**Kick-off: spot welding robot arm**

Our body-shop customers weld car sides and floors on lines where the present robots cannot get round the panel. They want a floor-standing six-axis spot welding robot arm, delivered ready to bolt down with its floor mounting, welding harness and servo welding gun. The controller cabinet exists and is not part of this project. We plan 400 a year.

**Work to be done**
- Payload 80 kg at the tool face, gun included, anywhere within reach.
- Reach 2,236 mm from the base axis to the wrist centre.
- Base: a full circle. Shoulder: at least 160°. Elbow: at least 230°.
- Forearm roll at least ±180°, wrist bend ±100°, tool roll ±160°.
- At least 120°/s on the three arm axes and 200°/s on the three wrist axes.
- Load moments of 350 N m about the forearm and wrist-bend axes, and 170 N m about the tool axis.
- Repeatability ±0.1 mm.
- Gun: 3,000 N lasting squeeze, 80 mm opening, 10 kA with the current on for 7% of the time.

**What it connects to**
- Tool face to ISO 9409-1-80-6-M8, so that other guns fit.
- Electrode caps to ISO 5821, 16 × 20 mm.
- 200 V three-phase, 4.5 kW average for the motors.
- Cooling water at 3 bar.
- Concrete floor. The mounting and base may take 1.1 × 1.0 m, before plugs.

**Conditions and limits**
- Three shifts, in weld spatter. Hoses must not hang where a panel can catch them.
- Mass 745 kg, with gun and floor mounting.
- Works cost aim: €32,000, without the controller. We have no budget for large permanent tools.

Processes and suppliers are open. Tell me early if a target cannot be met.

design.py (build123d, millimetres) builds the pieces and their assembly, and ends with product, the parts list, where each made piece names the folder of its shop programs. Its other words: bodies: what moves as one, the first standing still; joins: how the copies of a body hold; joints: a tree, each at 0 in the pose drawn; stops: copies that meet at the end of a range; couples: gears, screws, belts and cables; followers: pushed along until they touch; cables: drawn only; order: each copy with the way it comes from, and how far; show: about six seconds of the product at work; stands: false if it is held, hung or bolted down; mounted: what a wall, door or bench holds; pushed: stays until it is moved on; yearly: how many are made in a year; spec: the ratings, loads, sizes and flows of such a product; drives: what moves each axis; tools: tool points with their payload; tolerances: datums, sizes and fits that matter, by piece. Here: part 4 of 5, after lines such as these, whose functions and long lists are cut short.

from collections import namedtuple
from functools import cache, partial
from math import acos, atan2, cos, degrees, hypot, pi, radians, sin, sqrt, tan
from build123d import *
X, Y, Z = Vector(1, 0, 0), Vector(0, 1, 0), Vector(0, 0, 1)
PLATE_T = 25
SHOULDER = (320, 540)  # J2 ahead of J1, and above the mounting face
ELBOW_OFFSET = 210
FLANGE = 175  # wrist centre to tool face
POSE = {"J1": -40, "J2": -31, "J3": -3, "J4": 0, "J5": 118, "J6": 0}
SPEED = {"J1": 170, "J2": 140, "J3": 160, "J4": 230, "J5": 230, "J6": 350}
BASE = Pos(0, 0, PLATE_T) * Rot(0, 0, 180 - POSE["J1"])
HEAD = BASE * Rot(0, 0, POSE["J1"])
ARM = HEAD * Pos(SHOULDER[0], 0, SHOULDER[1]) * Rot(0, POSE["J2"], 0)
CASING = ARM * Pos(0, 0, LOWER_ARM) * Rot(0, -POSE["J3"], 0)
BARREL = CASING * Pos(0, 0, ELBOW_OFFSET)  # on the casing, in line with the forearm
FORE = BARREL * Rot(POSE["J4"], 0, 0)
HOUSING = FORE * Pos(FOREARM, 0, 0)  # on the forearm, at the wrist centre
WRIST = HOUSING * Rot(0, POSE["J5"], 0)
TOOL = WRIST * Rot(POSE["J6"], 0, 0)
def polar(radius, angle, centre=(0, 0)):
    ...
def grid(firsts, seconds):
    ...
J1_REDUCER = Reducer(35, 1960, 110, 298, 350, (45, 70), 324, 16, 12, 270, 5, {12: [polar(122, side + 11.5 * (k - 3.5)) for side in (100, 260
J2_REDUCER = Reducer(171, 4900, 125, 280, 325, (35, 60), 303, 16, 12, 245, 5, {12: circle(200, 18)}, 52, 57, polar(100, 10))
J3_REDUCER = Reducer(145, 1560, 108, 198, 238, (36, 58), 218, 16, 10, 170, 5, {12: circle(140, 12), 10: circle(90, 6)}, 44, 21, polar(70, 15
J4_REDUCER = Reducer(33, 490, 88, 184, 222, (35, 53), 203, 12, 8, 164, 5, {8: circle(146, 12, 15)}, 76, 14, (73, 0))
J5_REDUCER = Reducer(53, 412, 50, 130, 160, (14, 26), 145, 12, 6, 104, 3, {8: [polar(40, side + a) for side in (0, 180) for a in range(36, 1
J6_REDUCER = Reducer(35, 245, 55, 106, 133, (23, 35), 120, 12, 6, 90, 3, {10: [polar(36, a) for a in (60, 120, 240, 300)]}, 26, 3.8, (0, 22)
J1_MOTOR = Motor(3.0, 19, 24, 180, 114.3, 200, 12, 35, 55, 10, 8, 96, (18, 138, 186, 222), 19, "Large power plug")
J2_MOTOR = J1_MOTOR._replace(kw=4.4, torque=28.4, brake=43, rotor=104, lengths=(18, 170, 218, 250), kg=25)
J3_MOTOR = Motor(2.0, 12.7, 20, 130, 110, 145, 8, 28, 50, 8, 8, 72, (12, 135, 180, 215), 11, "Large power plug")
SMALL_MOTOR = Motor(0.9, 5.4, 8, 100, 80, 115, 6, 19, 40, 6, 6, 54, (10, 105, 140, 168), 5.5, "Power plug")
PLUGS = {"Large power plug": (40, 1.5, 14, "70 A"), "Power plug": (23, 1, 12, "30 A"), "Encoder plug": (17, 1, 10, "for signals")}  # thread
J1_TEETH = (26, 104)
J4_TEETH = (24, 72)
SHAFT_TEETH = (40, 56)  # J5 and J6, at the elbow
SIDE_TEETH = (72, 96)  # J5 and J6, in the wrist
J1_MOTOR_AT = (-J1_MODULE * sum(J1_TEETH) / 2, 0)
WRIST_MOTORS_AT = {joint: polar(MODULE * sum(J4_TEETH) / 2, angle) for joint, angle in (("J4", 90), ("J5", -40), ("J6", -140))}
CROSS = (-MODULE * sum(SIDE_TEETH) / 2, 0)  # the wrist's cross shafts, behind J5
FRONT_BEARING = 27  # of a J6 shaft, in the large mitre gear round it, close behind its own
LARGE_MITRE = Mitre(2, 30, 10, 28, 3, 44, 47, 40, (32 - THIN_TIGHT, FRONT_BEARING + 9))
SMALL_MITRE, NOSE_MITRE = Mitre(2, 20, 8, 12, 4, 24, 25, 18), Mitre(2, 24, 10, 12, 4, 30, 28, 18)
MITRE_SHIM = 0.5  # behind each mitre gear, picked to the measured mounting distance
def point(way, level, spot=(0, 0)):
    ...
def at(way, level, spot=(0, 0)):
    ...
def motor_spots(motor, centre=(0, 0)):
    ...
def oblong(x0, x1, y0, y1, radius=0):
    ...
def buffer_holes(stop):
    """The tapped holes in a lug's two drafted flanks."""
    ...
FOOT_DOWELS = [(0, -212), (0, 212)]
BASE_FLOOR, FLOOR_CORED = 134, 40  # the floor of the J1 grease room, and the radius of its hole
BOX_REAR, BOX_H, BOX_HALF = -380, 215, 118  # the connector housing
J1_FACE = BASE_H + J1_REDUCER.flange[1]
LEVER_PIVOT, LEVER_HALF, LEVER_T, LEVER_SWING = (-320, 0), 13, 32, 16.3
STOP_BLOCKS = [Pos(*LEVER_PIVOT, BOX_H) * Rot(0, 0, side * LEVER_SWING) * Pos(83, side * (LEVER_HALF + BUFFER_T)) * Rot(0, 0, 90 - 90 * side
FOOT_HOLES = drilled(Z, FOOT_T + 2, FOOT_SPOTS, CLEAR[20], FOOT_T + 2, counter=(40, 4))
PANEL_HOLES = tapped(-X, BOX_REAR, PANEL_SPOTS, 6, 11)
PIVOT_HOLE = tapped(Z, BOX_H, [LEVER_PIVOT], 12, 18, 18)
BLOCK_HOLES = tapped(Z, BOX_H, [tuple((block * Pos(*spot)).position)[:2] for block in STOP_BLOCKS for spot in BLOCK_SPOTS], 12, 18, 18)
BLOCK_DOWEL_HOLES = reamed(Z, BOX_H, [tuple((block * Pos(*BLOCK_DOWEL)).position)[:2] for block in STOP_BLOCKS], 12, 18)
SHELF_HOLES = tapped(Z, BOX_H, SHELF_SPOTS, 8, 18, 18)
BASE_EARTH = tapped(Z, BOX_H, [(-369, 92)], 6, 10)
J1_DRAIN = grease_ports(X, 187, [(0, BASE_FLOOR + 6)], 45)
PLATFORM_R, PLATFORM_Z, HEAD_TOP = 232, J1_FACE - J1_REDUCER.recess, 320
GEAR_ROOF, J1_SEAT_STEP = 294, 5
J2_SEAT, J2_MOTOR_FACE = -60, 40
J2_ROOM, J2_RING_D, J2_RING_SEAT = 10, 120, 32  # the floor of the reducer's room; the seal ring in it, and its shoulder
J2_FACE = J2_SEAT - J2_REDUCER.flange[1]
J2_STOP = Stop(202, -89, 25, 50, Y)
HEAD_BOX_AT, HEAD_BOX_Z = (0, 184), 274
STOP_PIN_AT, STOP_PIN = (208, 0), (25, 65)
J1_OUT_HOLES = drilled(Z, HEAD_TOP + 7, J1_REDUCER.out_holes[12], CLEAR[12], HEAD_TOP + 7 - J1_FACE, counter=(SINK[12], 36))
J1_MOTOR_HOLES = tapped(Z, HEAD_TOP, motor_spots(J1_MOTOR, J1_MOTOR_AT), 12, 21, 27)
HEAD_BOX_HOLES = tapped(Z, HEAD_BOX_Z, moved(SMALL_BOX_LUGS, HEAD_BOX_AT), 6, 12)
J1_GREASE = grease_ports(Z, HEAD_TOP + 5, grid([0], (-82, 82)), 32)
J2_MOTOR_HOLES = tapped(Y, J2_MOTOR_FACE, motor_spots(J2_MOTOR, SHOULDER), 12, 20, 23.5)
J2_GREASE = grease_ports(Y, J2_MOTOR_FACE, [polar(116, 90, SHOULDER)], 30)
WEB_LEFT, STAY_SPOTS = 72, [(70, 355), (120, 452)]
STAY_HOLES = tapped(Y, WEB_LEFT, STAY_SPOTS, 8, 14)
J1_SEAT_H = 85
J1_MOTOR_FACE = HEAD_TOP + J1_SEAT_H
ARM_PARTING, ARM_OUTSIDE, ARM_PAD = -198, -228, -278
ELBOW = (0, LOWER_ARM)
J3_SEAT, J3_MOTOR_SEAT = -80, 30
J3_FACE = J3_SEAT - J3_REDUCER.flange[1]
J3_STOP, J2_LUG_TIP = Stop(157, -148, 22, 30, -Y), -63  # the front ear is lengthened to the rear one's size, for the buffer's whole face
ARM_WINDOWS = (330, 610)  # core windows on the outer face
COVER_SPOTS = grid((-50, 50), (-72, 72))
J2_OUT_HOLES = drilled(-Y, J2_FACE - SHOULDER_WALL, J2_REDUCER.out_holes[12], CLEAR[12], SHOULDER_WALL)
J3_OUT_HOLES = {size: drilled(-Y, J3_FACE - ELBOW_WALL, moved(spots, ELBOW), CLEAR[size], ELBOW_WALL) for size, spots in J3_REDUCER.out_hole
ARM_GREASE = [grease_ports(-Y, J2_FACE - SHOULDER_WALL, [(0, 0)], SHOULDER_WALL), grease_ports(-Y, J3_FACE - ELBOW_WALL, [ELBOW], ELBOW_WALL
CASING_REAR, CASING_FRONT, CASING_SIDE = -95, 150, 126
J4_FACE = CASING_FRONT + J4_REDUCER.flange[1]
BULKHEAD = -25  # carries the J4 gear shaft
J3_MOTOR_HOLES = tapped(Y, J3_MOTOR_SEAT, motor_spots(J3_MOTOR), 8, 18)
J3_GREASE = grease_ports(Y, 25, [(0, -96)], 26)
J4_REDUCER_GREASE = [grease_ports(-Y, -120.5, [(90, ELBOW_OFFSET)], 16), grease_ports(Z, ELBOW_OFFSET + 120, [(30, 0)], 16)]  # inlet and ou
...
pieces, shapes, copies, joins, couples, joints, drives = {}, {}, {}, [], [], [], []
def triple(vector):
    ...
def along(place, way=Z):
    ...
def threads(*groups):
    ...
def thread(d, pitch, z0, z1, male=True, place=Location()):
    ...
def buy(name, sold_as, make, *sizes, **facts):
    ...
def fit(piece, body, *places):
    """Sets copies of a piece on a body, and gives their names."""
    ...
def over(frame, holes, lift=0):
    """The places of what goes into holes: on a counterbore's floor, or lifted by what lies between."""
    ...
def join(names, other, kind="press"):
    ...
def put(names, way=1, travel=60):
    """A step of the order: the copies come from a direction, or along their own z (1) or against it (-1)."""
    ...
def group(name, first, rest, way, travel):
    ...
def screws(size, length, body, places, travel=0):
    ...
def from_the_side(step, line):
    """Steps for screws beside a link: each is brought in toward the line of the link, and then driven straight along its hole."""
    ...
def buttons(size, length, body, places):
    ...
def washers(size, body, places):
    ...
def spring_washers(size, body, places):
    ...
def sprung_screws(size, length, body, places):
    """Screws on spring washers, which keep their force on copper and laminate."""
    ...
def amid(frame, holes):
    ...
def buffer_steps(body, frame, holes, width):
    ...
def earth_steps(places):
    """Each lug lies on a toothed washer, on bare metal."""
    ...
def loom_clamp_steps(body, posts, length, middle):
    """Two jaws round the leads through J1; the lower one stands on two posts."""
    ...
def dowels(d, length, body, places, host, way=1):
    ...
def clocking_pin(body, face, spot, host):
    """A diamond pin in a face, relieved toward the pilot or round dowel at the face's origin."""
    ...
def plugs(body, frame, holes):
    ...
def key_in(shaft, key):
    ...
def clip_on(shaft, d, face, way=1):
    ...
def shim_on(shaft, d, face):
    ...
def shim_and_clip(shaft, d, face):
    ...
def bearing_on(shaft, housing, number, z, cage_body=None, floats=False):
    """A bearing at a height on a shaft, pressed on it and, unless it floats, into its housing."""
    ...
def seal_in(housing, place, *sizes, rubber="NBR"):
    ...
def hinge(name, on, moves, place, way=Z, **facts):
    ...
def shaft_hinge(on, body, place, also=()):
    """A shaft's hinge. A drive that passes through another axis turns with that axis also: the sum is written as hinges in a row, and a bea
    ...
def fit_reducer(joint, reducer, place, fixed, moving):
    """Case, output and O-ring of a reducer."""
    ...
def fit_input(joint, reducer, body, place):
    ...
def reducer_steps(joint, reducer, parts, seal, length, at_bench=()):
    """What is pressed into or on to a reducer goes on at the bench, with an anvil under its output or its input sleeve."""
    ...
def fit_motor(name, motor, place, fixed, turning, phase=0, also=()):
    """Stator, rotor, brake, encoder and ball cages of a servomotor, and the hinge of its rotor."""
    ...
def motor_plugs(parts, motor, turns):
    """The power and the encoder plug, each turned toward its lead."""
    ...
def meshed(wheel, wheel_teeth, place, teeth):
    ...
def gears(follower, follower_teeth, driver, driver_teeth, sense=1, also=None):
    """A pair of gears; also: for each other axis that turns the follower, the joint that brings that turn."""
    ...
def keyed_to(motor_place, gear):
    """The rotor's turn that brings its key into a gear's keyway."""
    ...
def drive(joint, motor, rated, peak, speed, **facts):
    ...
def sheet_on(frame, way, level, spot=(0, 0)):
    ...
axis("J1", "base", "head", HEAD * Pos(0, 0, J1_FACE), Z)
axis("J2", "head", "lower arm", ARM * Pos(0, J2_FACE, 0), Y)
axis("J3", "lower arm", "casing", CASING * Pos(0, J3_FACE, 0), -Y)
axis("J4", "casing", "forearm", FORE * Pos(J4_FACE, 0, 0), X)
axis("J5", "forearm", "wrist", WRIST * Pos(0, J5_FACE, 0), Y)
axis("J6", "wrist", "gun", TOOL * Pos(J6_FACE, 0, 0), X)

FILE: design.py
# ---------------------------------------------------------------- Base, on its floor plate
FLOOR, PANEL = BASE * Pos(0, 0, -PLATE_T), sheet_on(BASE, X, BOX_REAR - PANEL_T)
DOOR, FLIP = PANEL * Pos(*DOOR_AT, -PANEL_T), Rot(180, 0, 0)
floor, base = fit("Floor plate", "base", FLOOR), fit("Base", "base", BASE)
panel, door = fit("Connector plate", "base", PANEL), fit("Battery door", "base", DOOR)
BOARD_PLACE, HOLDER_PLACE = DOOR * Pos(*BOARD_AT, PANEL_T + 8), DOOR * Pos(*CELLS_AT, PANEL_T)
holder = fit(buy("Cell holder", "holder for two AA cells, each with its own lead and XH plug", cell_holder, material="PP", finish="black plastic", grams=14), "base", HOLDER_PLACE)
connectors = [fit(buy(name, f"keyed bulkhead connector size {size} B, {inserts}" + ", with closed back and gland" * closed, panel_connector, size, closed,
                      material="aluminium", finish="grey paint", grams=3 * CONNECTOR_L[size]), "base", PANEL * Pos(*spot) * FLIP)[0] for name, (spot, size, closed, inserts) in CONNECTORS.items()]
buy("Water union", f"push-in bulkhead union for {MAIN_HOSE_D} mm hose, M20x1", bulkhead_union, material="brass", finish="brass", threads=[thread(20, 1, 0, -22)])
buy("Union nut", "bulkhead lock nut M20x1, 24 across flats", nut, 20, 24, 5, material="brass", finish="brass", threads=[thread(20, 1, 0, 5, False)])
lever = fit("Stop lever", "stop lever", BASE * Pos(*LEVER_PIVOT, BOX_H + 0.1))
unions = fit("Water union", "base", *[PANEL * Pos(*spot) * FLIP for spot in UNIONS_AT])
SHELF, BASE_POSTS_L, HEAD_POSTS_L = BASE * Pos(0, 0, BOX_H), 120, 15
BASE_LOOM = BASE * Pos(BOX_REAR + BASE_POSTS_L + JAW_T / 2, 0, LOOM_LEVEL)
HEAD_LOOM = HEAD * Pos(point(Y, WEB_LEFT + STAY_T + HEAD_POSTS_L + JAW_T / 2, HEAD_LOOM_AT)) * Rot(0, 0, -90)
order = [
    {"put": floor},
    put(anchors := fit(buy("Floor anchor", "bonded floor anchor M20 with washer and nut", floor_anchor, material="steel", finish="zinc steel"), "base", *over(FLOOR, FLOOR_HOLES))),
    dowels(12, 30, "base", [BASE * Pos(*spot, -15) for spot in FOOT_DOWELS], floor),
    put(base),
    washers(20, "base", over(BASE, FOOT_HOLES)),
    screws(20, 55, "base", over(BASE, FOOT_HOLES, 3)),
    put(lever),
    put(fit(buy("Shoulder screw", "shoulder screw ISO 7379 16x16 M12", shoulder_screw, material="steel", finish="blackened steel", threads=[thread(12, 1.75, 0, -18)]), "base", *over(BASE, PIVOT_HOLE))),
    dowels(12, 30, "base", over(BASE, BLOCK_DOWEL_HOLES, -15), base),
    *[step for k, block in enumerate(STOP_BLOCKS, 1) for step in group(f"stop block {k}", fit("Stop block", "base", BASE * block), buffer_steps("base", BASE * block, BLOCK_BUFFER_HOLES, J3_STOP.width), Z, 50)],
    screws(12, 50, "base", over(BASE, BLOCK_HOLES, LEVER_T)),
    put(fit("Harness shelf", "base", SHELF)),
    screws(8, 25, "base", over(BASE, SHELF_HOLES, SHELF_T)),
    put(fit(buy("Harness elbow", "flanged swivel conduit elbow with strain relief clamp", harness_elbow, material="PA6", finish="black plastic", grams=90), "base", SHELF * OUTLET)),
    screws(5, 12, "base", over(SHELF, OUTLET_HOLES, 5)),
    *group("connector plate", panel, [put(unions), put(fit("Union nut", "base", *[PANEL * Pos(*spot, PANEL_T) for spot in UNIONS_AT])), *earth_steps(over(PANEL, EARTH_HOLES)),
                                      *loom_clamp_steps("base", over(PANEL, PANEL_POSTS), BASE_POSTS_L, BASE_LOOM)], -along(PANEL), 150),
    screws(6, 12, "base", over(BASE, PANEL_HOLES, PANEL_T)),
    *earth_steps(over(BASE, BASE_EARTH)),
    put(connectors),
    screws(4, 8, "base", [place * FLIP for place in over(PANEL, CONNECTOR_HOLES, -PANEL_T - 4)]),
    *group("battery door", door, [
        put(fit(buy("Board spacer", "hexagon spacer M3x8, male and female", board_spacer, material="brass", finish="brass", threads=[thread(3, 0.5, 0, -4), thread(3, 0.5, 8, 2, False)]),
                "base", *[BOARD_PLACE * Pos(*spot, -8) for spot in BOARD_SPOTS])),
        put(fit("Battery board", "base", BOARD_PLACE)),
        screws(3, 6, "base", [BOARD_PLACE * Pos(*spot, BOARD_T) for spot in BOARD_SPOTS]),
        put(holder),
        screws(3, 6, "base", [HOLDER_PLACE * Pos(*spot, 2) for spot in CELL_SPOTS]),
        put(join(fit(buy("Lithium cell 3.6 V", "CELL AA", lambda: solid([rod(14.5, 0, 50.5)])), "base", *[HOLDER_PLACE * at(X, -25.25, (y, 9.5)) for y in (-11, 11)]), holder, "snap"), along(DOOR), 20),
    ], -along(DOOR), 40),
    screws(4, 8, "base", [place * FLIP for place in over(PANEL, DOOR_HOLES, -2 * PANEL_T)]),
]
hinge("J1 stop", "base", "stop lever", copies[lever[0]].place, range=[-LEVER_SWING, LEVER_SWING])

# ---------------------------------------------------------------- J1 and the turning head
J1_MOTOR_AXIS = HEAD * Pos(*J1_MOTOR_AT)
J1_SEAT_PLACE, J1_MOTOR_PLACE = J1_MOTOR_AXIS * Pos(0, 0, HEAD_TOP), J1_MOTOR_AXIS * Pos(0, 0, J1_MOTOR_FACE) * Rot(0, 0, 90)
HEAD_BOX_PLACE, SOCKET_PLACE = HEAD * Pos(*HEAD_BOX_AT, HEAD_BOX_Z), HEAD * at(Y, WEB_LEFT + STAY_T, STAY_EYE)
reducer, seal = fit_reducer("J1", J1_REDUCER, HEAD * Pos(0, 0, J1_FACE), "base", "head")
for name in (reducer[0], *seal):
    copies[name] = copies[name]._replace(place=copies[name].place * Rot(0, 0, -POSE["J1"]))
head, j1_seat = fit("Turning head", "head", HEAD), fit("J1 motor seat", "head", J1_SEAT_PLACE)
stop_pin = fit(buy("Stop pin", "hardened dowel ISO 8734 {}x{}".format(*STOP_PIN), dowel, *STOP_PIN, material="steel", finish="steel"), "head", HEAD * Pos(*STOP_PIN_AT, BOX_H + 3))
centre_gear = fit("J1 centre gear", "J1 gear", HEAD)
j1_pinion = fit("J1 input gear", "J1 rotor", meshed(centre_gear, J1_TEETH[1], J1_MOTOR_AXIS, J1_TEETH[0]))
hinge("J1 gear", "head", "J1 gear", HEAD * Pos(0, 0, GEAR_ROOF))
j1_motor = fit_motor("J1", J1_MOTOR, J1_MOTOR_PLACE, "head", "J1 rotor", keyed_to(J1_MOTOR_PLACE, j1_pinion))
j1_plugs = motor_plugs(j1_motor, J1_MOTOR, (0, 0))
j1_sleeve = fit_input("J1", J1_REDUCER, "J1 gear", HEAD)
order += [
    put(seal_in(base, BASE * Pos(0, 0, BASE_FLOOR - 10), 75, 90, 10)),
    plugs("base", BASE, J1_DRAIN),
    *reducer_steps("J1", J1_REDUCER, reducer + j1_sleeve, seal, 45, [
        put(centre_gear), screws(6, 30, "J1 gear", over(HEAD, CENTRE_BOLTS)), put(bearing_on(centre_gear, head, "6818", GEAR_ROOF, floats=True))]),
    # The head is lowered on two guide studs: its tube passes the sleeve and enters the floor's seal, and its seat slides over that bearing.
    *group("turning head", head, [put(join(stop_pin, head), -1), put(cable_tube := join(fit("J1 cable tube", "head", HEAD), head), travel=220),
                                  put(join(fit("J1 tube liner", "head", HEAD), cable_tube), travel=230)], Z, 230),
    screws(12, 55, "head", over(HEAD, J1_OUT_HOLES)),
    *group("J1 drive", j1_seat, [
        *group("J1 input", j1_pinion, [put(bearing_on(j1_pinion, j1_seat, "6310", J1_BEARING, floats=True), travel=90), {**clip_on(j1_pinion, 50, J1_BEARING + 27), "travel": 62}], -Z, 100),
        put(seal_in(j1_seat, J1_SEAT_PLACE * Pos(0, 0, J1_SEAT_H - 12) * FLIP, 50, 72, 12, rubber="FKM"), -1),
        put(j1_motor, travel=70),
        screws(8, 100, "J1 rotor", [J1_MOTOR_AXIS * at(-Z, 273)]),
    ], Z, 70),
    screws(12, 120, "head", over(HEAD, J1_MOTOR_HOLES, J1_SEAT_H + J1_MOTOR.lengths[0])),
    put(j1_plugs, travel=20),
    plugs("head", HEAD, J1_GREASE),
    put(fit(buy("Head junction box", "loom break-out box with split cable glands, 120x56x52", junction_box, HEAD_BOX, material="aluminium", finish=BLACK, grams=600), "head", HEAD_BOX_PLACE)),
    screws(6, 12, "head", over(HEAD, HEAD_BOX_HOLES, 4)),
    put(fit("Harness stay", "head", sheet_on(HEAD, Y, WEB_LEFT + STAY_T)), -1),
    screws(8, 20, "head", over(HEAD, STAY_HOLES, STAY_T)),
    put(fit(buy("Harness socket", "flanged conduit socket with strain relief clamp", harness_socket, material="PA6", finish="black plastic", grams=45), "head", SOCKET_PLACE)),
    screws(5, 12, "head", [SOCKET_PLACE * Pos(*spot, 5) for spot in SOCKET_SPOTS]),
    *loom_clamp_steps("head", [HEAD * at(Y, WEB_LEFT + STAY_T, (p.X, p.Y)) for p in STAY_POSTS.points], HEAD_POSTS_L, HEAD_LOOM),
]
gears(j1_pinion, J1_TEETH[0], centre_gear, J1_TEETH[1])
drive("J1", j1_motor, J1_REDUCER.rated, 4900, SPEED["J1"])

# ---------------------------------------------------------------- J2 and the lower arm
J2_MOTOR_PLACE = HEAD * at(Y, J2_MOTOR_FACE, SHOULDER) * Rot(0, 0, 90)
reducer, seal = fit_reducer("J2", J2_REDUCER, HEAD * at(-Y, J2_FACE, SHOULDER), "head", "lower arm")
copies[reducer[1]] = copies[reducer[1]]._replace(place=ARM * at(-Y, J2_FACE))
arm = fit("Lower arm", "lower arm", ARM)
j2_motor = fit_motor("J2", J2_MOTOR, J2_MOTOR_PLACE, "head", "J2 rotor")
j2_plugs = motor_plugs(j2_motor, J2_MOTOR, (0, 0))
COVER_PLACES = [sheet_on(ARM, Y, ARM_PAD, (0, z)) for z in ARM_WINDOWS]
buy("Trunk clamp", f"half of a cable clamp DIN 3015-1, size 3, bore {TRUNK_D - CLAMP_SQUEEZE}", trunk_clamp, material="aluminium", finish="aluminium")


def clamp_steps(body, place, length):
    """Two halves round the conduit, on a pad whose z points away and whose x lies along the conduit."""
    middle = place * Pos(0, 0, CLAMP_H)
    return [put(fit("Conduit clamp", body, middle * FLIP), -1), put(fit("Conduit clamp", body, middle)), screws(6, length, body, over(middle, CONDUIT_CLAMP.cuts[1]))]


order += [
    put(seal_ring := join(fit("J2 seal ring", "head", HEAD * at(Y, 0, SHOULDER)), head), -1, 100),
    *reducer_steps("J2", J2_REDUCER, reducer, seal, 45),
    *group("lower arm", arm, [step for holes in buffer_holes(J2_STOP) for step in buffer_steps("lower arm", ARM, holes, J2_STOP.width)], along(ARM, -Y), 200),
    screws(12, 50, "lower arm", over(ARM, J2_OUT_HOLES)),
    put(seal_in(seal_ring, HEAD * at(-Y, J2_RING_SEAT, SHOULDER), 50, 72, 12, rubber="FKM"), -1),
    *group("J2 drive", j2_motor, [put(fit_input("J2", J2_REDUCER, "J2 rotor", J2_MOTOR_PLACE), -1),
                                  screws(8, 100, "J2 rotor", [J2_MOTOR_PLACE * at(-Z, REDUCER_INPUTS["J2"].outside[0][1])])], along(HEAD, Y), 200),
    screws(12, 35, "head", over(HEAD, J2_MOTOR_HOLES, J2_MOTOR.lengths[0])),
    put(j2_plugs, travel=20),
    plugs("head", HEAD, J2_GREASE),
    *[plugs("lower arm", ARM, holes) for holes in ARM_GREASE],
]
for place, up in zip(COVER_PLACES, (1, -1)):  # the upper cover is turned over
    middle = place * Pos(COVER_TRUNK[0], up * COVER_TRUNK[1], COVER_T + TRUNK_H) * Rot(0, 0, 90)
    order += [put(fit("Arm cover", "lower arm", place if up > 0 else place * Pos(0, 0, COVER_T) * FLIP), up), screws(6, 16, "lower arm", [place * Pos(*spot, COVER_T) for spot in COVER_SPOTS]),
              put(fit("Trunk clamp", "lower arm", middle * FLIP), -1), put(fit("Trunk clamp", "lower arm", middle)), screws(6, 35, "lower arm", [middle * Pos(0, y, 10) for y in TRUNK_SCREWS]),
              *clamp_steps("lower arm", place * Pos(COVER_CLAMP[0], up * COVER_CLAMP[1], COVER_T) * Rot(0, 0, 90), 55)]
drive("J2", j2_motor, 3880, 8200, SPEED["J2"])  # the motor's torque at 33 and 70 A, through the reducer at 80%

# ---------------------------------------------------------------- J3 and the elbow casing
J3_MOTOR_PLACE = CASING * at(Y, J3_MOTOR_FACE) * Rot(0, 0, 180)
reducer, seal = fit_reducer("J3", J3_REDUCER, CASING * at(-Y, J3_FACE), "casing", "lower arm")
copies[reducer[1]] = copies[reducer[1]]._replace(place=ARM * at(-Y, J3_FACE, ELBOW))
casing, j3_seat = fit("Elbow casing", "casing", CASING), fit("J3 seat plate", "casing", CASING * at(Y, 0))
j3_motor = fit_motor("J3", J3_MOTOR, J3_MOTOR_PLACE, "casing", "J3 rotor")
j3_plugs = motor_plugs(j3_motor, J3_MOTOR, (0, 0))
order += [
    *group("elbow casing", casing, [*reducer_steps("J3", J3_REDUCER, reducer, seal, 40),
                                    *[step for holes in buffer_holes(J3_STOP) for step in buffer_steps("casing", CASING, holes, J3_STOP.width)]], along(CASING, Y), 100),
    *[screws(size, length, "lower arm", over(ARM, J3_OUT_HOLES[size])) for size, length in ((12, 35), (10, 30))],
    put(join(j3_seat, casing)),
    put(seal_in(j3_seat, CASING * at(-Y, 48), 42, 60, 12, rubber="FKM"), -1),
    *group("J3 drive", j3_motor, [put(fit_input("J3", J3_REDUCER, "J3 rotor", J3_MOTOR_PLACE), -1),
                                  screws(8, 110, "J3 rotor", [J3_MOTOR_PLACE * at(-Z, REDUCER_INPUTS["J3"].outside[0][1])])], along(CASING, Y), 230),
    screws(8, 55, "casing", over(CASING, J3_MOTOR_HOLES, J3_MOTOR_FACE - J3_MOTOR_SEAT + J3_MOTOR.lengths[0])),
    put(j3_plugs, travel=20),
    *[plugs("casing", CASING, holes) for holes in (J3_GREASE, *J4_REDUCER_GREASE)],
]
drive("J3", j3_motor, J3_REDUCER.rated, 3900, SPEED["J3"])

# ---------------------------------------------------------------- J4, the forearm, and the three motors of the wrist
CASING_LINE, FORE_LINE, AHEAD = BARREL * at(X, 0), FORE * at(X, 0), along(FORE, X)
reducer, seal = fit_reducer("J4", J4_REDUCER, CASING_LINE * Pos(0, 0, J4_FACE), "casing", "forearm")
forearm, motor_plate = fit("Forearm", "forearm", FORE), fit("Motor plate", "casing", BARREL)
gear_shaft, tube, shaft = fit("J4 gear shaft", "J4 gear", CASING_LINE), fit("J5 drive tube", "J5 shaft", FORE_LINE), fit("J6 drive shaft", "J6 shaft", FORE_LINE)
wheels = {"J4": gear_shaft, "J5": fit("J5 shaft wheel", "J5 shaft", FORE_LINE), "J6": fit("J6 shaft wheel", "J6 shaft", FORE_LINE)}
THRUST = "needle thrust bearing AXK 2542 with a raceway washer LS 2542, 25x42x5"  # its other raceway is the J6 wheel's ground face
thrust = [fit(buy(f"Thrust bearing {part}", THRUST, ring, 25.15, 42, t, material="steel", finish="steel"), body, FORE_LINE * Pos(0, 0, J6_SHAFT_WHEEL.teeth.end + z))[0]
          for part, body, z, t in (("cage", "J6 shaft", 0, 2), ("washer", "J5 shaft", 2, 3))]
preload = fit(buy("Bearing preload washer", f"multi-turn wave washer 28x35, 8 high when free, 350 N at {PRELOAD_SPRING}", ring, 28, 34.6, PRELOAD_SPRING, material="spring steel", finish="steel"),
              "casing", CASING_LINE * Pos(0, 0, CASING_REAR - 10 - PRELOAD_SPRING))
hinge("J4 gear", "casing", "J4 gear", CASING_LINE)
hinge("J5 shaft", "forearm", "J5 shaft", FORE_LINE * Pos(0, 0, FOREARM_FRONT))
shaft_hinge("forearm", "J6 shaft", FORE_LINE * Pos(0, 0, APEX - FRONT_BEARING), ["J5"])

order += [
    *group("J4 gear shaft", gear_shaft, [put(bearing_on(gear_shaft, casing, "32913", BULKHEAD), travel=170), {**clip_on(gear_shaft, 65, BULKHEAD + 17), "travel": 155},
                                         key_in(gear_shaft, J4_GEAR_SHAFT.keyseats[0])], -AHEAD, 250),
    *reducer_steps("J4", J4_REDUCER, reducer + fit_input("J4", J4_REDUCER, "J4 gear", CASING_LINE), seal, 35),
    put(fit("Drum rear ring", "casing", CASING_LINE), travel=70),
    screws(6, 40, "casing", over(CASING_LINE, DRUM_BOLTS)),
    *group("forearm", forearm, [put(seal_in(forearm, FORE * at(-X, J4_FACE + 9), 45, 62, 8)), put(seal_in(forearm, FORE * at(X, FRONT_SEAL), 45, 72, 10))], AHEAD, 60),
    *from_the_side(screws(8, 30, "forearm", [place * FLIP for place in over(FORE, J4_OUT_HOLES, -16)]), FORE_LINE),
    clocking_pin("forearm", FORE * at(X, FOREARM_FRONT), WRIST_DOWEL, forearm),
    *group("J5 drive tube", tube, [clip_on(tube, 45, J4_WHEEL.end) | {"from": triple(-AHEAD), "travel": 45}, put(bearing_on(tube, gear_shaft, "32909", J4_WHEEL.start), -1),
                                   key_in(tube, J5_DRIVE_TUBE.keyseats[0]), put(wheels["J5"], -1), clip_on(tube, 45, J5_SHAFT_WHEEL.teeth.start, -1),
                                   put(seal_in(tube, FORE * at(-X, -68), 25, 35, 7, rubber="FKM"))], -AHEAD, 900),
    *group("J6 drive shaft", shaft, [key_in(shaft, J6_DRIVE_SHAFT.keyseats[0]), put(join(wheels["J6"], shaft), -1), put(fit("J6 shaft collar", "J6 shaft", FORE_LINE), -1),
                                     put(bearing_on(shaft, motor_plate, "6003", CASING_REAR - 10, floats=True), -1), put(thrust, travel=900)], -AHEAD, 900),
    put(join(fit("Steady ring", "J5 shaft", FORE_LINE), tube), travel=80),
    clocking_pin("casing", BARREL * at(-X, CASING_REAR), (MOTOR_PLATE_DOWEL[0], -MOTOR_PLATE_DOWEL[1]), casing),
    *group("motor plate", motor_plate, [put(preload)], -AHEAD, 60),
    screws(8, 30, "casing", over(BARREL, MOTOR_PLATE_BOLTS)),
    plugs("casing", BARREL, J4_GREASE),
]
buy("End washer", "shaft end washer 6.6x28x3", ring, 6.6, 28, 3, material="steel", finish="blackened steel")
wrist_motors, wrist_plugs = {}, {"J3": j3_plugs}
for joint, gear, (teeth, wheel_teeth), length, side, outlet in (("J6", J6_PINION, SHAFT_TEETH, 25, 90, 180), ("J5", J5_PINION, SHAFT_TEETH, 40, 0, 180), ("J4", J4_PINION, J4_TEETH, 60, 0, 0)):
    spot, body = WRIST_MOTORS_AT[joint], f"{joint} rotor"
    also = {"J4": {}, "J5": {"J4": "J4"}, "J6": {"J4": "J4", "J5": "J6 shaft with J5"}}[joint]
    place = BARREL * at(-X, MOTOR_FACE, spot) * Rot(0, 0, side)
    pinion = fit(f"{joint} pinion", body, meshed(wheels[joint], wheel_teeth, BARREL * at(X, 0, spot), teeth))
    wrist_motors[joint] = fit_motor("Wrist", SMALL_MOTOR, place, "casing", body, keyed_to(place, pinion), also)
    wrist_plugs[joint] = motor_plugs(wrist_motors[joint], SMALL_MOTOR, (outlet, outlet))
    gears(pinion, teeth, wheels[joint], wheel_teeth, -1, also)
    order += [*group(f"{joint} drive", wrist_motors[joint], [put(pinion), put(fit("End washer", body, BARREL * at(X, gear.teeth.end, spot))),
                                                             screws(6, length, body, [BARREL * at(X, gear.teeth.end + 3, spot)])], -AHEAD, 110),
              screws(6, 18, "casing", over(BARREL, WRIST_MOTOR_HOLES[joint], SMALL_MOTOR.lengths[0]))]
order += [put(wrist_plugs[joint], travel=20) for joint in wrist_motors]
drive("J4", wrist_motors["J4"], 392, 980, SPEED["J4"])
drive("J5", wrist_motors["J5"], 392, 980, SPEED["J5"], **{"with": "J4"})
drive("J6", wrist_motors["J6"], 196, 490, SPEED["J6"], **{"with": "J5"})  # it turns with J4 too

# The drum's front ring goes over the forearm before the wrist does, and one shell carries it.
shells = fit("Drum shell", "casing", CASING_LINE, CASING_LINE * Rot(0, 0, 180))


def drum_strip(shell):
    return put(fit("Drum strip", "casing", copies[shell].place * at(X, DRUM_R + DRUM_T) * Rot(0, 0, 90)), travel=10)


def drum_screws(shell, z):
    return [buttons(5, 10 + strip, "casing", [copies[shell].place * Rot(0, 0, angle) * at(X, DRUM_R + DRUM_T + strip, (0, z))]) for angle in DRUM_ANGLES for strip in [DRUM_STRIP.t * (angle == 0)]]


guides = join(fit("Carrier guide", "forearm", FORE, FORE * FLIP), forearm, "clamp")
GUIDE_HEADS, GUIDE_NUTS = (over(side, BOBBIN_BOLTS) for side in (FORE, FORE * FLIP))
ON_WASHER = Pos(0, 0, WASHERS[4][2])
ANCHOR = BARREL * Pos(LOOP_RUNS[0], 0, ANCHOR_R) * FLIP * Rot(0, 0, 90)
order += [*[put([guide], travel=70) for guide in guides], washers(4, "forearm", GUIDE_HEADS), screws(4, 20, "forearm", [place * ON_WASHER for place in GUIDE_HEADS]),
          washers(4, "forearm", GUIDE_NUTS), put(fit(buy("Lock nut M4", "ISO10511 M4", nut, 4, 7, 5), "forearm", *[place * ON_WASHER for place in GUIDE_NUTS]), travel=15),
          *group("carrier anchor", fit("Carrier bracket", "casing", BARREL * Pos(0, 0, ANCHOR_R)), clamp_steps("casing", ANCHOR, 55), along(BARREL), 80),
          buttons(6, 14, "casing", over(CASING_LINE, ANCHOR_HOLES, CARRIER_BRACKET.t)),
          put(shells[:1], along(BARREL, Y), 150), drum_strip(shells[0]), *drum_screws(shells[0], DRUM_ROWS[0]),
          put(fit("Drum front ring", "casing", CASING_LINE), travel=300), *drum_screws(shells[0], DRUM_ROWS[1])]

# ---------------------------------------------------------------- The wrist: J5 and J6
INPUT_AXIS, CROSS_AXIS, J5_AXIS, J6_AXIS = HOUSING * at(-X, CROSS[0]), HOUSING * at(-Y, 0, CROSS), HOUSING * at(-Y, 0), WRIST * at(X, 0)
RIGHT = along(HOUSING, -Y)
housing, wrist_body = fit("Wrist housing", "forearm", HOUSING), fit("Wrist body", "wrist", WRIST)
MITRES = {"Large mitre gear": LARGE_MITRE, "Small mitre gear": SMALL_MITRE, "Nose mitre gear": NOSE_MITRE}
for name, mitre in MITRES.items():
    buy(name, f"case-hardened and ground mitre gear, module {mitre.module}, {mitre.count} teeth, bore {mitre.bore} H7" + ", with a bearing seat" * bool(mitre.seat), mitre_gear, mitre, material="steel", finish="steel")


def mitre_on(shaft, turned, name):
    """A mitre gear keyed and pressed on a shaft's nose, against its shim: the gear, and the three steps."""
    _, body, place = copies[shaft[0]]
    gear, mitre = join(fit(name, body, place), shaft), MITRES[name]
    shim = buy(f"Mitre shim {mitre.bore}", f"shim ring DIN 988 {mitre.bore}x{mitre.shim}, from a set of 0.1 to 1", ring, mitre.bore + 0.15, mitre.shim, MITRE_SHIM, material="steel", finish="steel")
    return gear, [put(fit(shim, body, place * Pos(0, 0, mitre.back)), -1, 30), key_in(shaft, turned.keyseats[0]), put(gear, -1, 30)]


def side_gear_on(shaft, name, key, end):
    """The steps that key a side gear, press it up to its shaft's shoulder and secure it."""
    side_gears[name] = join(fit(name, *copies[shaft[0]][1:]), shaft)
    return [key_in(shaft, key), put(side_gears[name]), *shim_and_clip(shaft, key.d, end)]


def cartridge(name, place, hollow, hollow_sizes, hollow_tail, inner, inner_sizes, inner_tail):
    """A sleeve with two shafts, one inside the other: their mitre gears, and the steps that build it and screw it in.

    All that is pressed goes on at the bench, with the shaft standing on its other end.
    """
    sleeve = fit("Bearing cartridge", "forearm", place)
    (large, large_steps), (small, small_steps) = mitre_on(hollow, hollow_sizes, "Large mitre gear"), mitre_on(inner, inner_sizes, "Small mitre gear")
    return large, small, [*group(name, sleeve, [
        *group(f"{name}, hollow shaft", hollow, [put(bearing_on(hollow, sleeve, "6907", CARTRIDGE[0]), travel=80)], -along(place), 100),
        put(bearing_on(hollow, sleeve, "6907", CARTRIDGE[1])), *hollow_tail, *large_steps,
        *group(f"{name}, inner shaft", inner, [put(bearing_on(inner, large, "6002", FRONT_BEARING, copies[inner[0]].body + " with J5"), travel=140)], -along(place), 150),
        put(bearing_on(inner, hollow, "6802", hollow_sizes.inside[-1][1])), *inner_tail, *small_steps,
    ], along(place), 130), screws(5, 14, "forearm", over(place, *BEARING_CARTRIDGE.cuts), 60)]


j5_wrist, j6_wrist = fit("J5 wrist shaft", "J5 shaft", INPUT_AXIS), fit("J6 wrist shaft", "J6 shaft", INPUT_AXIS)
# Each cross shaft is turned so that its mitre gear's teeth lie in their mates' gaps, and its pinion's holes over the screws.
j5_cross, j6_cross = (fit(f"{joint} cross shaft", f"{joint} cross", CROSS_AXIS * Rot(0, 0, phase)) for joint, phase in (("J5", 90), ("J6", 45)))
j5_input = fit_input("J5", J5_REDUCER, "J5 input", meshed(j5_cross, SIDE_TEETH[0], J5_AXIS, SIDE_TEETH[1]))
j6_through = fit("J6 through shaft", "J6 through", meshed(j6_cross, SIDE_TEETH[0], J5_AXIS, SIDE_TEETH[1]))
j6_shaft = fit("J6 input shaft", "J6 input", meshed(j6_through, NOSE_MITRE.count, J6_AXIS, NOSE_MITRE.count))
j6_input, nose = fit_input("J6", J6_REDUCER, "J6 input", copies[j6_shaft[0]].place), fit("Nose cartridge", "wrist", J6_AXIS)
for copy, on, z in ((j5_cross, "forearm", 60), (j6_cross, "forearm", FRONT_BEARING + 4), (j5_input, "forearm", 60), (j6_through, "wrist", BODY_BEARING + 4), (j6_shaft, "wrist", NOSE[0] + 6)):
    _, body, place = copies[copy[0]]
    shaft_hinge(on, body, place * Pos(0, 0, z), ["J5"] if copy is j6_cross else [])
side_gears, J5_SIDE_SEAT, J6_SIDE_SEAT = {}, (J5_CROSS_SHAFT.keyseats[1], J5_SIDE[1]), (J6_CROSS_SHAFT.keyseats[1], J6_SIDE[1])
j5_first, j6_first, input_steps = cartridge(
    "input cartridge", INPUT_AXIS,
    j5_wrist, J5_WRIST_SHAFT, [*shim_and_clip(j5_wrist, 35, CARTRIDGE[2]), key_in(j5_wrist, J5_WRIST_SHAFT.keyseats[1])],
    j6_wrist, J6_WRIST_SHAFT, [*shim_and_clip(j6_wrist, 15, INPUT_END), key_in(j6_wrist, J6_WRIST_SHAFT.keyseats[1])])
j5_second, j6_second, cross_steps = cartridge(
    "cross cartridge", CROSS_AXIS,
    j5_cross, J5_CROSS_SHAFT, [shim_on(j5_cross, 35, CARTRIDGE[2]), *side_gear_on(j5_cross, "J5 side pinion", *J5_SIDE_SEAT)],
    j6_cross, J6_CROSS_SHAFT, [shim_on(j6_cross, 15, CROSS_END), *side_gear_on(j6_cross, "J6 side pinion", *J6_SIDE_SEAT)])
j6_third, through_steps = mitre_on(j6_through, J6_THROUGH_SHAFT, "Nose mitre gear")
j6_fourth, nose_steps = mitre_on(j6_shaft, J6_INPUT_SHAFT, "Nose mitre gear")
j5_wheel_steps, j6_wheel_steps = side_gear_on(j5_input, "J5 side wheel", *J5_SIDE_SEAT), side_gear_on(j6_through, "J6 side wheel", *J6_SIDE_SEAT)
gears(side_gears["J5 side pinion"], SIDE_TEETH[0], side_gears["J5 side wheel"], SIDE_TEETH[1])
gears(j5_first, LARGE_MITRE.count, j5_second, LARGE_MITRE.count, -1)
gears(j6_third, NOSE_MITRE.count, j6_fourth, NOSE_MITRE.count)
gears(side_gears["J6 side pinion"], SIDE_TEETH[0], side_gears["J6 side wheel"], SIDE_TEETH[1], also={"J5": "J5"})
couples[-1]["ratio"] *= -1  # J5 turns about +y, the side wheel about -y
gears(j6_first, SMALL_MITRE.count, j6_second, SMALL_MITRE.count, -1, {"J5": "J6 cross with J5"})
j5_reducer, j5_seal = fit_reducer("J5", J5_REDUCER, HOUSING * at(Y, J5_FACE), "forearm", "wrist")
copies[j5_reducer[1]] = copies[j5_reducer[1]]._replace(place=WRIST * at(Y, J5_FACE))
j6_reducer, j6_seal = fit_reducer("J6", J6_REDUCER, WRIST * at(X, J6_FACE), "wrist", "gun")
SIDE_COVER_PLACE, CAP_PLACE, FLANGE_PLACE = HOUSING * at(-Y, SIDE_FACE), WRIST * at(Y, 0), TOOL * at(X, 0)
flange = fit("Tool flange", "gun", FLANGE_PLACE)
order += [
    *group("wrist", housing, [
        # Each side wheel is pressed on against a post under its shaft's inner end: that of J5 before the body covers it, that of J6 through the open cap.
        *reducer_steps("J5", J5_REDUCER, j5_reducer + j5_input, j5_seal, 25), *j5_wheel_steps, *cross_steps, *input_steps,
        put(wrist_body, -RIGHT, 100),
        screws(8, 30, "wrist", [place * FLIP for place in over(WRIST, J5_OUT_HOLES, J5_FACE - BODY_FLOOR)]),
        *group("J6 through shaft", j6_through, [*through_steps, put(bearing_on(j6_through, wrist_body, "6002", BODY_BEARING), travel=110)], -RIGHT, 200),
        put(bearing_on(j6_through, j5_input, "6802", CROSS_END - 5)), shim_on(j6_through, 15, CROSS_END), *j6_wheel_steps,
        put(fit("Wrist side cover", "forearm", SIDE_COVER_PLACE)),
        screws(5, 25, "forearm", over(SIDE_COVER_PLACE, SIDE_COVER_BOLTS)),
        plugs("forearm", SIDE_COVER_PLACE, SIDE_GREASE),
        *group("nose cartridge", nose, [
            *group("J6 input shaft", j6_shaft, [put(bearing_on(j6_shaft, nose, "6004", NOSE[0]), travel=85)], -along(J6_AXIS), 90),
            put(bearing_on(j6_shaft, nose, "6004", NOSE_CARTRIDGE.inside[-1][1])), *shim_and_clip(j6_shaft, 20, NOSE[2]), *nose_steps,
            key_in(j6_shaft, J6_INPUT_SHAFT.keyseats[1]), put(join(j6_input, j6_shaft)),
        ], along(J6_AXIS), 120),
        screws(5, 14, "wrist", over(J6_AXIS, *NOSE_CARTRIDGE.cuts)),
        *reducer_steps("J6", J6_REDUCER, j6_reducer, j6_seal, 25),
        put(flange),
        screws(10, 25, "gun", over(FLANGE_PLACE, FLANGE_BOLTS)),
        put(fit("Wrist cap", "wrist", CAP_PLACE)),
        screws(5, 16, "wrist", over(WRIST, CAP_HOLES, 6)),
        plugs("wrist", CAP_PLACE, CAP_GREASE), plugs("forearm", HOUSING, MITRE_GREASE), plugs("wrist", WRIST, J6_GREASE), plugs("gun", FLANGE_PLACE, FLANGE_GREASE),
    ], AHEAD, 90),
    *from_the_side(screws(8, 30, "forearm", [place for holes in WRIST_HOLES for place in over(HOUSING, holes, 16)]), FORE_LINE),
]

# ---------------------------------------------------------------- Harness drum, clamps and guides
BRACKET_PLACE = sheet_on(CASING, Y, CASING_SIDE + HARNESS_BRACKET.t)
ELBOW_BOX_PLACE = CASING * Plane(point(Y, CASING_SIDE + HARNESS_BRACKET.t, ELBOW_BOX_AT), x_dir=Z, z_dir=Y).location
ELBOW_CLAMP = CASING * Plane(point(Y, CASING_SIDE + HARNESS_BRACKET.t, ELBOW_CLAMP_AT), x_dir=-Z, z_dir=Y).location
GUIDE_PLACE = sheet_on(WRIST, Y, GUIDE_Y + GUIDE_T)
STRAP_PLACE = GUIDE_PLACE * Pos(*STRAP_AT) * Rot(0, 0, STRAP_TURN) * FLIP
SEAM_SPOTS = grid(SEAM_AT, (SEAM_R, -SEAM_R))
order += [
    put(shells[1:], RIGHT, 30), drum_strip(shells[1]), *[step for z in DRUM_ROWS for step in drum_screws(shells[1], z)],
    *[put(fit(buy(name, f"rubber {kind} grommet for a hole of {DRUM_INLET[0]}", drum_grommet, kind == "edge", material="rubber NBR", finish="black rubber"), "casing", copies[shell].place),
          along(copies[shell].place * Rot(0, 0, DRUM_INLET[1]), X), 15) for shell, name, kind in zip(shells, ("Drum grommet", "Drum blind grommet"), ("edge", "blind"))],
    put(fit("Cable eye", "casing", sheet_on(BARREL, Y, DRUM_T + CABLE_EYE.t)), -1),
    screws(4, 12, "casing", [BARREL * at(Y, DRUM_T + CABLE_EYE.t, spot) for spot in CABLE_EYE.rounds[0][1]]),
    screws(4, 10, "casing", [BARREL * at(Y, DRUM_T, spot) for spot in SEAM_SPOTS if spot not in CABLE_EYE.rounds[0][1]]),
    put(fit("Lock nut M4", "casing", *[BARREL * at(-Y, -DRUM_T, spot) for spot in SEAM_SPOTS]), travel=15),
    *[step for x in CLAMPS_AT for step in clamp_steps("forearm", FORE * at(Y, CLAMP_PAD, (x, 0)), 60)],
    put(fit("Harness bracket", "casing", BRACKET_PLACE), -1),
    screws(6, 16, "casing", over(CASING, BRACKET_HOLES, HARNESS_BRACKET.t)),
    put(fit(buy("Elbow junction box", "loom break-out box with split cable glands, 160x90x52", junction_box, ELBOW_BOX, material="aluminium", finish=BLACK, grams=1100), "casing", ELBOW_BOX_PLACE)),
    screws(6, 10, "casing", [place * FLIP for place in over(BRACKET_PLACE, ELBOW_BOX_HOLES, -HARNESS_BRACKET.t - 4)]),
    *clamp_steps("casing", ELBOW_CLAMP, 55),
    put(fit("Guide plate", "wrist", GUIDE_PLACE), -1),
    buttons(6, 14, "wrist", over(CAP_PLACE, GUIDE_HOLES, GUIDE_T)),
    *group("conduit guide", fit("Guide strap", "wrist", STRAP_PLACE), [put(fit(
        buy("Slide bush", f"split slide bush for {CONDUIT_D} mm conduit", slide_bush, material="PA6", finish="black plastic"), "wrist", STRAP_PLACE * at(X, 0, (0, STRAP_H / 2 - 0.1))), -along(STRAP_PLACE), 70)], along(STRAP_PLACE), 40),
    buttons(6, 8, "wrist", [STRAP_PLACE * Pos(0, y, STRAP_T) for y in (-STRAP_SCREWS, STRAP_SCREWS)]),
]

# ---------------------------------------------------------------- The welding gun
GUN_LINE, DOWN, LEFT = TOOL * at(X, 0, ELECTRODE), along(TOOL, X), along(TOOL, Y)
GUN_MOTOR_PLACE = TOOL * at(-X, GUN_MOTOR_FACE, ELECTRODE) * Rot(0, 0, -90)
GUN_OUTSIDE, STROKE = GUN_HALF + SIDE_T, (CYLINDER[1] - YOKE[0], FIXED_TIP - MOVING_TIP)
GUN_CLAMP, MANIFOLD_PLACE = (TOOL * Plane(point(Y, GUN_OUTSIDE, spot), x_dir=Z, z_dir=Y).location for spot in (GUN_CLAMP_AT, MANIFOLD_AT))
GUN_SOCKET_PLACE = TOOL * at(-Z, GUN_EDGES[0] - STAY_T, GUN_STAY_EYE)
spool, cylinder, block, fixed_holder = (fit(name, "gun", TOOL) for name in ("Conduit spool", "Gun cylinder", "Bearing block", "Fixed holder"))
push_rod, moving_holder = (fit(name, "electrode", GUN_LINE) for name in ("Push rod", "Electrode holder"))
yoke, moving_arm = (fit(name, "electrode", TOOL) for name in ("Rod yoke", "Moving arm"))
side_plates = fit("Gun side plate", "gun", sheet_on(TOOL, Y, -GUN_HALF), sheet_on(TOOL, Y, GUN_OUTSIDE))
joints.append({"name": "gun", "type": "slide", "on": "gun", "moves": "electrode", "at": triple((GUN_LINE * Pos(0, 0, CYLINDER[1] - 15)).position), "axis": triple(DOWN), "range": STROKE})
gun_motor = fit_motor("Gun", SMALL_MOTOR, GUN_MOTOR_PLACE, "gun", "gun rotor", 90)
gun_plugs = motor_plugs(gun_motor, SMALL_MOTOR, (0, 0))
ball_screw = fit(buy("Ball screw", f"ball screw 16x{BALL_LEAD} with nut", turn, BALL_SCREW, material="steel", finish="steel"), "gun rotor", GUN_LINE)

ball_nut = fit(buy("Ball nut", f"ball screw 16x{BALL_LEAD} with nut", turn, BALL_NUT_BODY, material="steel", finish="steel", threads=[thread(26, 1.5, BALL_NUT[1], BALL_NUT[1] + 12)]), "electrode", GUN_LINE)
couples.append({"follows": "gun rotor", "drive": "gun", "ratio": 360 / BALL_LEAD, "between": [ball_screw[0], ball_nut[0]], "unit": True})
drive("gun", gun_motor, 3000, 6000, 400)
WELD_SET = "water-cooled welding transformer 600 V 1 kHz, 9 V DC 12 kA, with rectifier, thermostat, current coil and keyed plugs"
weld_set = [*fit(buy("Transformer", WELD_SET, transformer, material="steel", finish="#3f5a45 paint", grams=16000, threads=threads(*TRANSFORMER_HOLES)), "gun", TOOL),
            *[fit(buy(name, WELD_SET, terminal, name, corners, material="copper", finish="copper", threads=threads(TERMINAL_HOLES[name])), "gun", TOOL)[0]
              for name, corners in (("Bus terminal", oblong(-ARM_HALF, ARM_HALF, ARM_BACK, -94)), ("Shunt terminal", oblong(-47, -23, -112, -44)))]]
buy("Electrode cap", "electrode cap ISO 5821 F 16x20, CuCrZr", electrode_cap, material="copper", finish="copper")
buy("Coupling", "keyed clamp coupling 19 to 15", coupling, material="aluminium", finish="aluminium")
buy("Shunt lug", "silver-plated two-hole end block of a braided shunt, 500 mm2", shunt_lug, material="copper", finish="copper")
buy("Water tube", "electrode water tube 5x0.5 with collar", water_tube, material="brass", finish="brass")
buy("Hose fitting", "push-in hose fitting M10x1 taper, with thread sealant", hose_fitting, 7, material="brass", finish="brass", grams=16, threads=[thread(10, 1, 1, -7)])
PORT_PLACES = [place for frame, ports in ((GUN_LINE, ELECTRODE_HOLDER.cuts[2:]), (TOOL, FIXED_PORTS)) for holes in ports for place in over(frame, holes)]


def insulate(body, places, bore, d, length, flange, t):
    """A flanged bush and a spring washer, which keep a screw off the metal that it passes."""
    name = buy(f"Insulating bush M{bore}", f"flanged insulating bush {bore}x{d}x{length}", insulating_bush, bore, d, length, flange, t, material="phenolic laminate", finish="black plastic")
    return [put(fit(name, body, *places), travel=length + 8), spring_washers(bore, body, [place * Pos(0, 0, t) for place in places])]


def rod_seat_steps(spots, bush, wiper):
    (bore, d, length), (outside, width) = bush, wiper
    names = (buy(f"Bush {bore}x{d}x{length}", f"sintered bronze bush {bore}x{d}x{length}", ring, *bush, material="sintered bronze", finish="bronze"),
             buy(f"Scraper seal {bore}", f"rod wiper seal with brass scraper, {bore}x{outside}x{width}", scraper, bore, *wiper, material="rubber FKM", finish="black rubber"))
    return [put(join(fit(name, "gun", *[TOOL * at(X, CYLINDER[1] - depth, spot) for spot in spots]), cylinder)) for name, depth in zip(names, (width + length, width))]


def electrode_steps(body, place, socket):
    shank_copy = join(fit("Electrode shank", body, place), socket)
    return [put(join(fit("Water tube", body, place * Pos(0, 0, SHANK_SEAT - TUBE_SEAT)), socket), travel=40), put(shank_copy, travel=58),
            put(join(fit("Electrode cap", body, place * Pos(0, 0, SHANK_L)), shank_copy), travel=12)]


def side_screws(way, spots):
    return screws(8, 25, "gun", [TOOL * at(way, GUN_OUTSIDE * way.Y, spot) for spot in spots])


order += [
    clocking_pin("gun", TOOL * at(X, FLANGE), FLANGE_DOWEL, flange),
    put(spool, DOWN),
    screws(8, 25, "gun", [place * FLIP for place in over(TOOL, SPOOL_BOLTS, -SPOOL_FLOOR)], 150),
    dowels(8, 20, "gun", [TOOL * at(X, GUN_TOP - 10, spot) for spot in SPOOL_DOWELS], spool),
]
gun_steps = [
    put(side_plates[:1]), side_screws(-Y, BRACKET_SIDE),
    put(weld_set, LEFT, 130), side_screws(-Y, TRANSFORMER_SIDE),
    *group("gun drive", cylinder, [
        *[step for sizes in ROD_SEATS for step in rod_seat_steps(*sizes)],
        *group("ball screw", ball_screw + ball_nut, [put(push_rod, travel=110), put(bearing_on(ball_screw, block, "3302", SCREW_BEARING), -1), clip_on(ball_screw, 15, SCREW_BEARING, -1),
                                                     key_in(ball_screw, BALL_SCREW.keyseats[0])], -DOWN, 240),
        put(block, -DOWN),
        put(join(join(fit("Coupling", "gun rotor", GUN_LINE), ball_screw, "clamp"), gun_motor[1:2], "clamp"), -1, 70),
        put(gun_motor),
        screws(6, 110, "gun", [GUN_MOTOR_PLACE * Pos(*spot, SMALL_MOTOR.lengths[0]) for spot in motor_spots(SMALL_MOTOR)]),
        put(gun_plugs, travel=20),
        plugs("gun", TOOL, COUPLING_PORTS), plugs("gun", TOOL, NUT_GREASE),
        *group("rod yoke", yoke, [put(fit("Guide rod", "electrode", *[TOOL * at(X, 0, spot) for spot in GUIDES_AT]), -1), screws(6, 16, "electrode", over(TOOL, ROD_BOLTS[6]))], DOWN, 170),
        screws(8, 16, "electrode", over(TOOL, ROD_BOLTS[8])),
        put(fit("Yoke insulator", "electrode", TOOL), DOWN),
        *group("moving arm", moving_arm, [put(moving_holder), screws(10, 20, "electrode", over(TOOL, HOLDER_BOLT))], DOWN, 60),
        *insulate("electrode", [TOOL * at(X, MOVING_ARM[1], spot) for spot in YOKE_SPOTS], 8, 11, 18, 18, 2),
        screws(8, 40, "electrode", [TOOL * at(X, MOVING_ARM[1] + 2 + SPRING_WASHERS[8][2], spot) for spot in YOKE_SPOTS]),
        *electrode_steps("electrode", GUN_LINE * Pos(0, 0, HOLDER_END - SHANK_SEAT), moving_holder),
        *[put(fit("Hose fitting", "electrode", place), travel=12) for place in PORT_PLACES[:2]],
    ], LEFT, 130), side_screws(-Y, CYLINDER_SIDE),
    put(side_plates[1:], -1), side_screws(Y, BRACKET_SIDE + TRANSFORMER_SIDE + CYLINDER_SIDE),
    *[step for way in (Y, -Y) for step in insulate("gun", [TOOL * at(way, GUN_OUTSIDE * way.Y, spot) for spot in ARM_SPOTS], 12, 16, SIDE_T - 1, 30, 3)],
    *[dowels(8, 20, "gun", [TOOL * at(way, (GUN_HALF - 10) * way.Y, spot) for spot in CYLINDER_DOWELS], cylinder) for way in (Y, -Y)],
    put(fit("Arm spacer", "gun", *[TOOL * Pos(0, y, 0) for y in (-GUN_HALF, GUN_HALF - SPACER_T)]), DOWN, 130),
    put(fit("Arm insulator", "gun", *[TOOL * Pos(0, y, 0) for y in (-ARM_HALF - INSULATOR_T, ARM_HALF)]), DOWN, 130),
    put(fixed_arm := fit("Fixed arm", "gun", TOOL), along(TOOL, -Z), 200),
    put(join(fit(buy("Insulating dowel", f"ground glass-epoxy dowel {ARM_DOWEL_D}x{2 * GUN_OUTSIDE}, 0.05 oversize", dowel, ARM_DOWEL_D + 0.05, 2 * GUN_OUTSIDE, material="FR4", finish="#a9c2a6 plastic"),
                 "gun", *[TOOL * at(Y, -GUN_OUTSIDE, spot) for spot in ARM_DOWELS]), fixed_arm), travel=140),
    screws(12, 170, "gun", [TOOL * at(Y, GUN_OUTSIDE + 3 + SPRING_WASHERS[12][2], spot) for spot in ARM_SPOTS]),
    put(fit(buy("Lock nut M12", "ISO7040 M12", nut, 12, 18, 14.4), "gun", *[TOOL * at(-Y, -GUN_OUTSIDE - 3 - SPRING_WASHERS[12][2], spot) for spot in ARM_SPOTS]), travel=25),
    dowels(8, 20, "gun", [TOOL * at(X, FIXED_SEAT - 10, HOLDER_DOWELS[0])], fixed_arm),
    clocking_pin("gun", TOOL * at(X, FIXED_SEAT), HOLDER_DOWELS[1], fixed_arm),
    put(fixed_holder, DOWN),
    *sprung_screws(10, 70, "gun", over(TOOL, HOLDER_BOLTS)),
    *electrode_steps("gun", TOOL * at(-X, FIXED_SEAT + SHANK_SEAT, ELECTRODE), fixed_holder),
    *[put(fit("Hose fitting", "gun", place), travel=12) for place in PORT_PLACES[2:]],
    put(fit("Bus bar", "gun", TOOL), -1),
    *sprung_screws(8, 30, "gun", [TOOL * at(-Z, BUS_BAR.levels[0], spot) for spot in BUS_SPOTS]),
    put(fit(buy("Water manifold", "water manifold, flow and return galleries, each with one 14 mm and three 10 mm push-in fittings", junction_box, MANIFOLD, material="PA6-GF30", finish="black plastic", grams=180), "gun", MANIFOLD_PLACE)),
    screws(6, 14, "gun", [MANIFOLD_PLACE * Pos(*spot, 4) for spot in MANIFOLD_LUGS]),
    *clamp_steps("gun", GUN_CLAMP, 60),
    *[step for body, holes in (("gun", TERMINAL_HOLES["Shunt terminal"]), ("electrode", SHUNT_HOLES))
      for step in (put(fit("Shunt lug", body, amid(TOOL, holes))), *sprung_screws(8, 30, body, over(TOOL, holes, PALM_T)))],
    put(fit("Conduit stay", "gun", TOOL * Pos(0, 0, GUN_EDGES[0] - STAY_T)), -1),
    screws(8, 25, "gun", over(TOOL, GUN_STAY_HOLES, STAY_T)),
    put(fit("Harness socket", "gun", GUN_SOCKET_PLACE)),
    screws(5, 12, "gun", [GUN_SOCKET_PLACE * Pos(*spot, 5) for spot in SOCKET_SPOTS]),
]
# The gun is built, aligned and tried on the bench, and comes on and off its dowels as a unit.
order += [*group("gun", fit("Gun bracket", "gun", TOOL), gun_steps, DOWN, 110),
          *[step for place, (_, z) in zip(over(TOOL, GUN_BOLTS), SPOOL_SPOTS) for step in from_the_side(screws(12, 40, "gun", [place]), TOOL * at(X, 0, (0, z)))]]


# ---------------------------------------------------------------- Cables and hoses
FRAMES = {"base": BASE, "head": HEAD, "lower arm": ARM, "casing": CASING, "forearm": FORE, "wrist": WRIST, "gun": TOOL, "electrode": TOOL}
LEAD, SLEEVE, HOSE_BLUE, HOSE_GREEN = "black rubber", "#9b9890 plastic", "#62b9e8 plastic", "#35bd8c plastic"


def port(copy, place=Location()):
    """Where a cable leaves a copy: along the z of a place on it."""
    _, body, frame = copies[copy]
    return body, (frame * place).position, along(frame * place)


def gland(piece, box, name):
    return port(piece + " junction box-1", gland_place(box, name) * Pos(0, 0, GLAND_L))


def lead_of(plug):
    size, _, length, _ = PLUGS[copies[plug].piece]
    return port(plug, at(X, size + 5, (0, length + size / 2)))


def via(body, *spots):
    """Points (x, y, z) or (x, y, z, direction) in a link's frame."""
    return [(body, (FRAMES[body] * Pos(*spot[:3])).position, along(FRAMES[body], spot[3]) if spot[3:] else None) for spot in spots]


def cable(d, finish, *stations):
    through = []
    for k, (body, spot, way) in enumerate(stations):
        if way is None:
            before, after = spot - stations[k - 1][1], stations[k + 1][1] - spot
            way = before / before.length**2 + after / after.length**2
        through.append([body, triple(spot), triple(way.normalized() * (-1 if k == len(stations) - 1 else 1))])
    return {"d": d, "finish": finish, "through": through}


def fitting(name):
    return port("Water manifold-1", gland_place(MANIFOLD, name) * Pos(0, 0, GLAND_L))


def pins(name, y=0):
    return port(f"{name} connector-1", at(-Z, -46 if CONNECTORS[f"{name} connector"].closed else -22, (0, y)))


def sleeve_end(body, clamp, lane=None):
    """Where the grey sleeve ends behind a clamp, or where one of its lines comes out of it."""
    return body, (clamp * Pos(14, *(polar(11, 45 + 90 * lane, (0, CLAMP_H)) if lane is not None else (0, CLAMP_H)))).position, along(clamp, X if lane is not None else -X)


def through_j1(name, angle):
    """A lead's way from the clamp in the base, up the tube at an angle round its middle, and through the clamp on the head to its gland."""
    y, lay = LOOM[name][0], 85 - POSE["J1"]
    low = polar(17, angle + lay + POSE["J1"])
    bend = 82 + 0.8 * low[0]
    below, above = ([(body, (clamp * Pos(side * sense * JAW_T / 2, y)).position, along(clamp, X * sense)) for side in (-1, 1)] for body, clamp, sense in (("base", BASE_LOOM, 1), ("head", HEAD_LOOM, -1)))
    tube = [(*polar(17, angle + lay * (1 - k / 3)), TUBE_MOUTH + (TUBE_TOP - TUBE_MOUTH) * k / 3) for k in range(4)]
    return [*below, *via("base", (low[0] - bend, low[1] + y / 8, TUBE_MOUTH - bend, X)), *via("head", (*tube[0], Z), *tube[1:3], (*tube[3], Z)), *above, head_gland(name)]


head_gland, elbow_gland = partial(gland, "Head", HEAD_BOX), partial(gland, "Elbow", ELBOW_BOX)
FITTING, FERRULE, BARREL_END = Pos(0, 0, 18), Pos(0, 0, 36), Pos(0, 11, 13)
ARM_RUN, TRUNK_RUN, CONDUIT_Y = ARM_PAD - COVER_T - CLAMP_H, ARM_PAD - COVER_T - TRUNK_H, CLAMP_PAD + CLAMP_H
NIPPLES = [port(weld_set[0], at(Y, 66, spot)) for spot in WATER_NIPPLES]
WELD_PLUGS = {name: port(weld_set[0], at(-Z, ARM_BACK + 4 - GLAND_L, spot)) for name, (_, spot) in TRANSFORMER_PLUGS.items()}
SPOOL_EXIT, CARRIER_MOUTH = (*GUN_STAY_EYE, GUN_EDGES[0] - STAY_T - 18), Vector(LOOP_RUNS[0], 120, ELBOW_OFFSET + LOOP_R)


def into_sleeve(x, y):
    """A line's way through the harness elbow, off its middle by x and y; it goes on inside the grey sleeve."""
    return [*[port("Harness elbow-1", Pos(x, y, z)) for z in (-22, 20)], port("Harness elbow-1", SWIVEL_MOUTH * Pos(x, y) * FLIP)]


def through_drum():
    """The carrier's way in at the grommet, through its clamp, round the guide, and back in a U that rolls at half the speed of J4."""
    (rear, front), leaves = LOOP_RUNS, degrees(LOOP_EXIT / LOOP_R)
    half = (front - rear) / 2

    def station(x, turn, heading):
        """heading: from the way round the forearm toward the front."""
        return x, *polar(LOOP_R, turn), X * sin(radians(heading)) + Vector(0, *polar(cos(radians(heading)), turn + 90))

    bend = [station(rear + half - dx, LOOP_TURN + degrees(arc / LOOP_R), heading) for heading in range(45, 181, 45) for dx, arc in [polar(half, heading)]]
    out = [station(front + LOOP_EXIT + dx, leaves - degrees(arc / LOOP_R), heading) for heading in (180, 135, 90) for dx, arc in [polar(LOOP_EXIT, heading)]]
    return [*via("casing", (*CARRIER_MOUTH, -Y), (rear, -ANCHOR_HALF, CARRIER_MOUTH.Z, -Y),
                 *[(x, y, z + ELBOW_OFFSET, way) for turn in range(130, LOOP_TURN + 1, 40) for x, y, z, way in [station(rear, turn, 0)]]),
            *via("forearm", *bend, *[station(front, LOOP_TURN - turn, 180) for turn in (50, 100)], *out)]
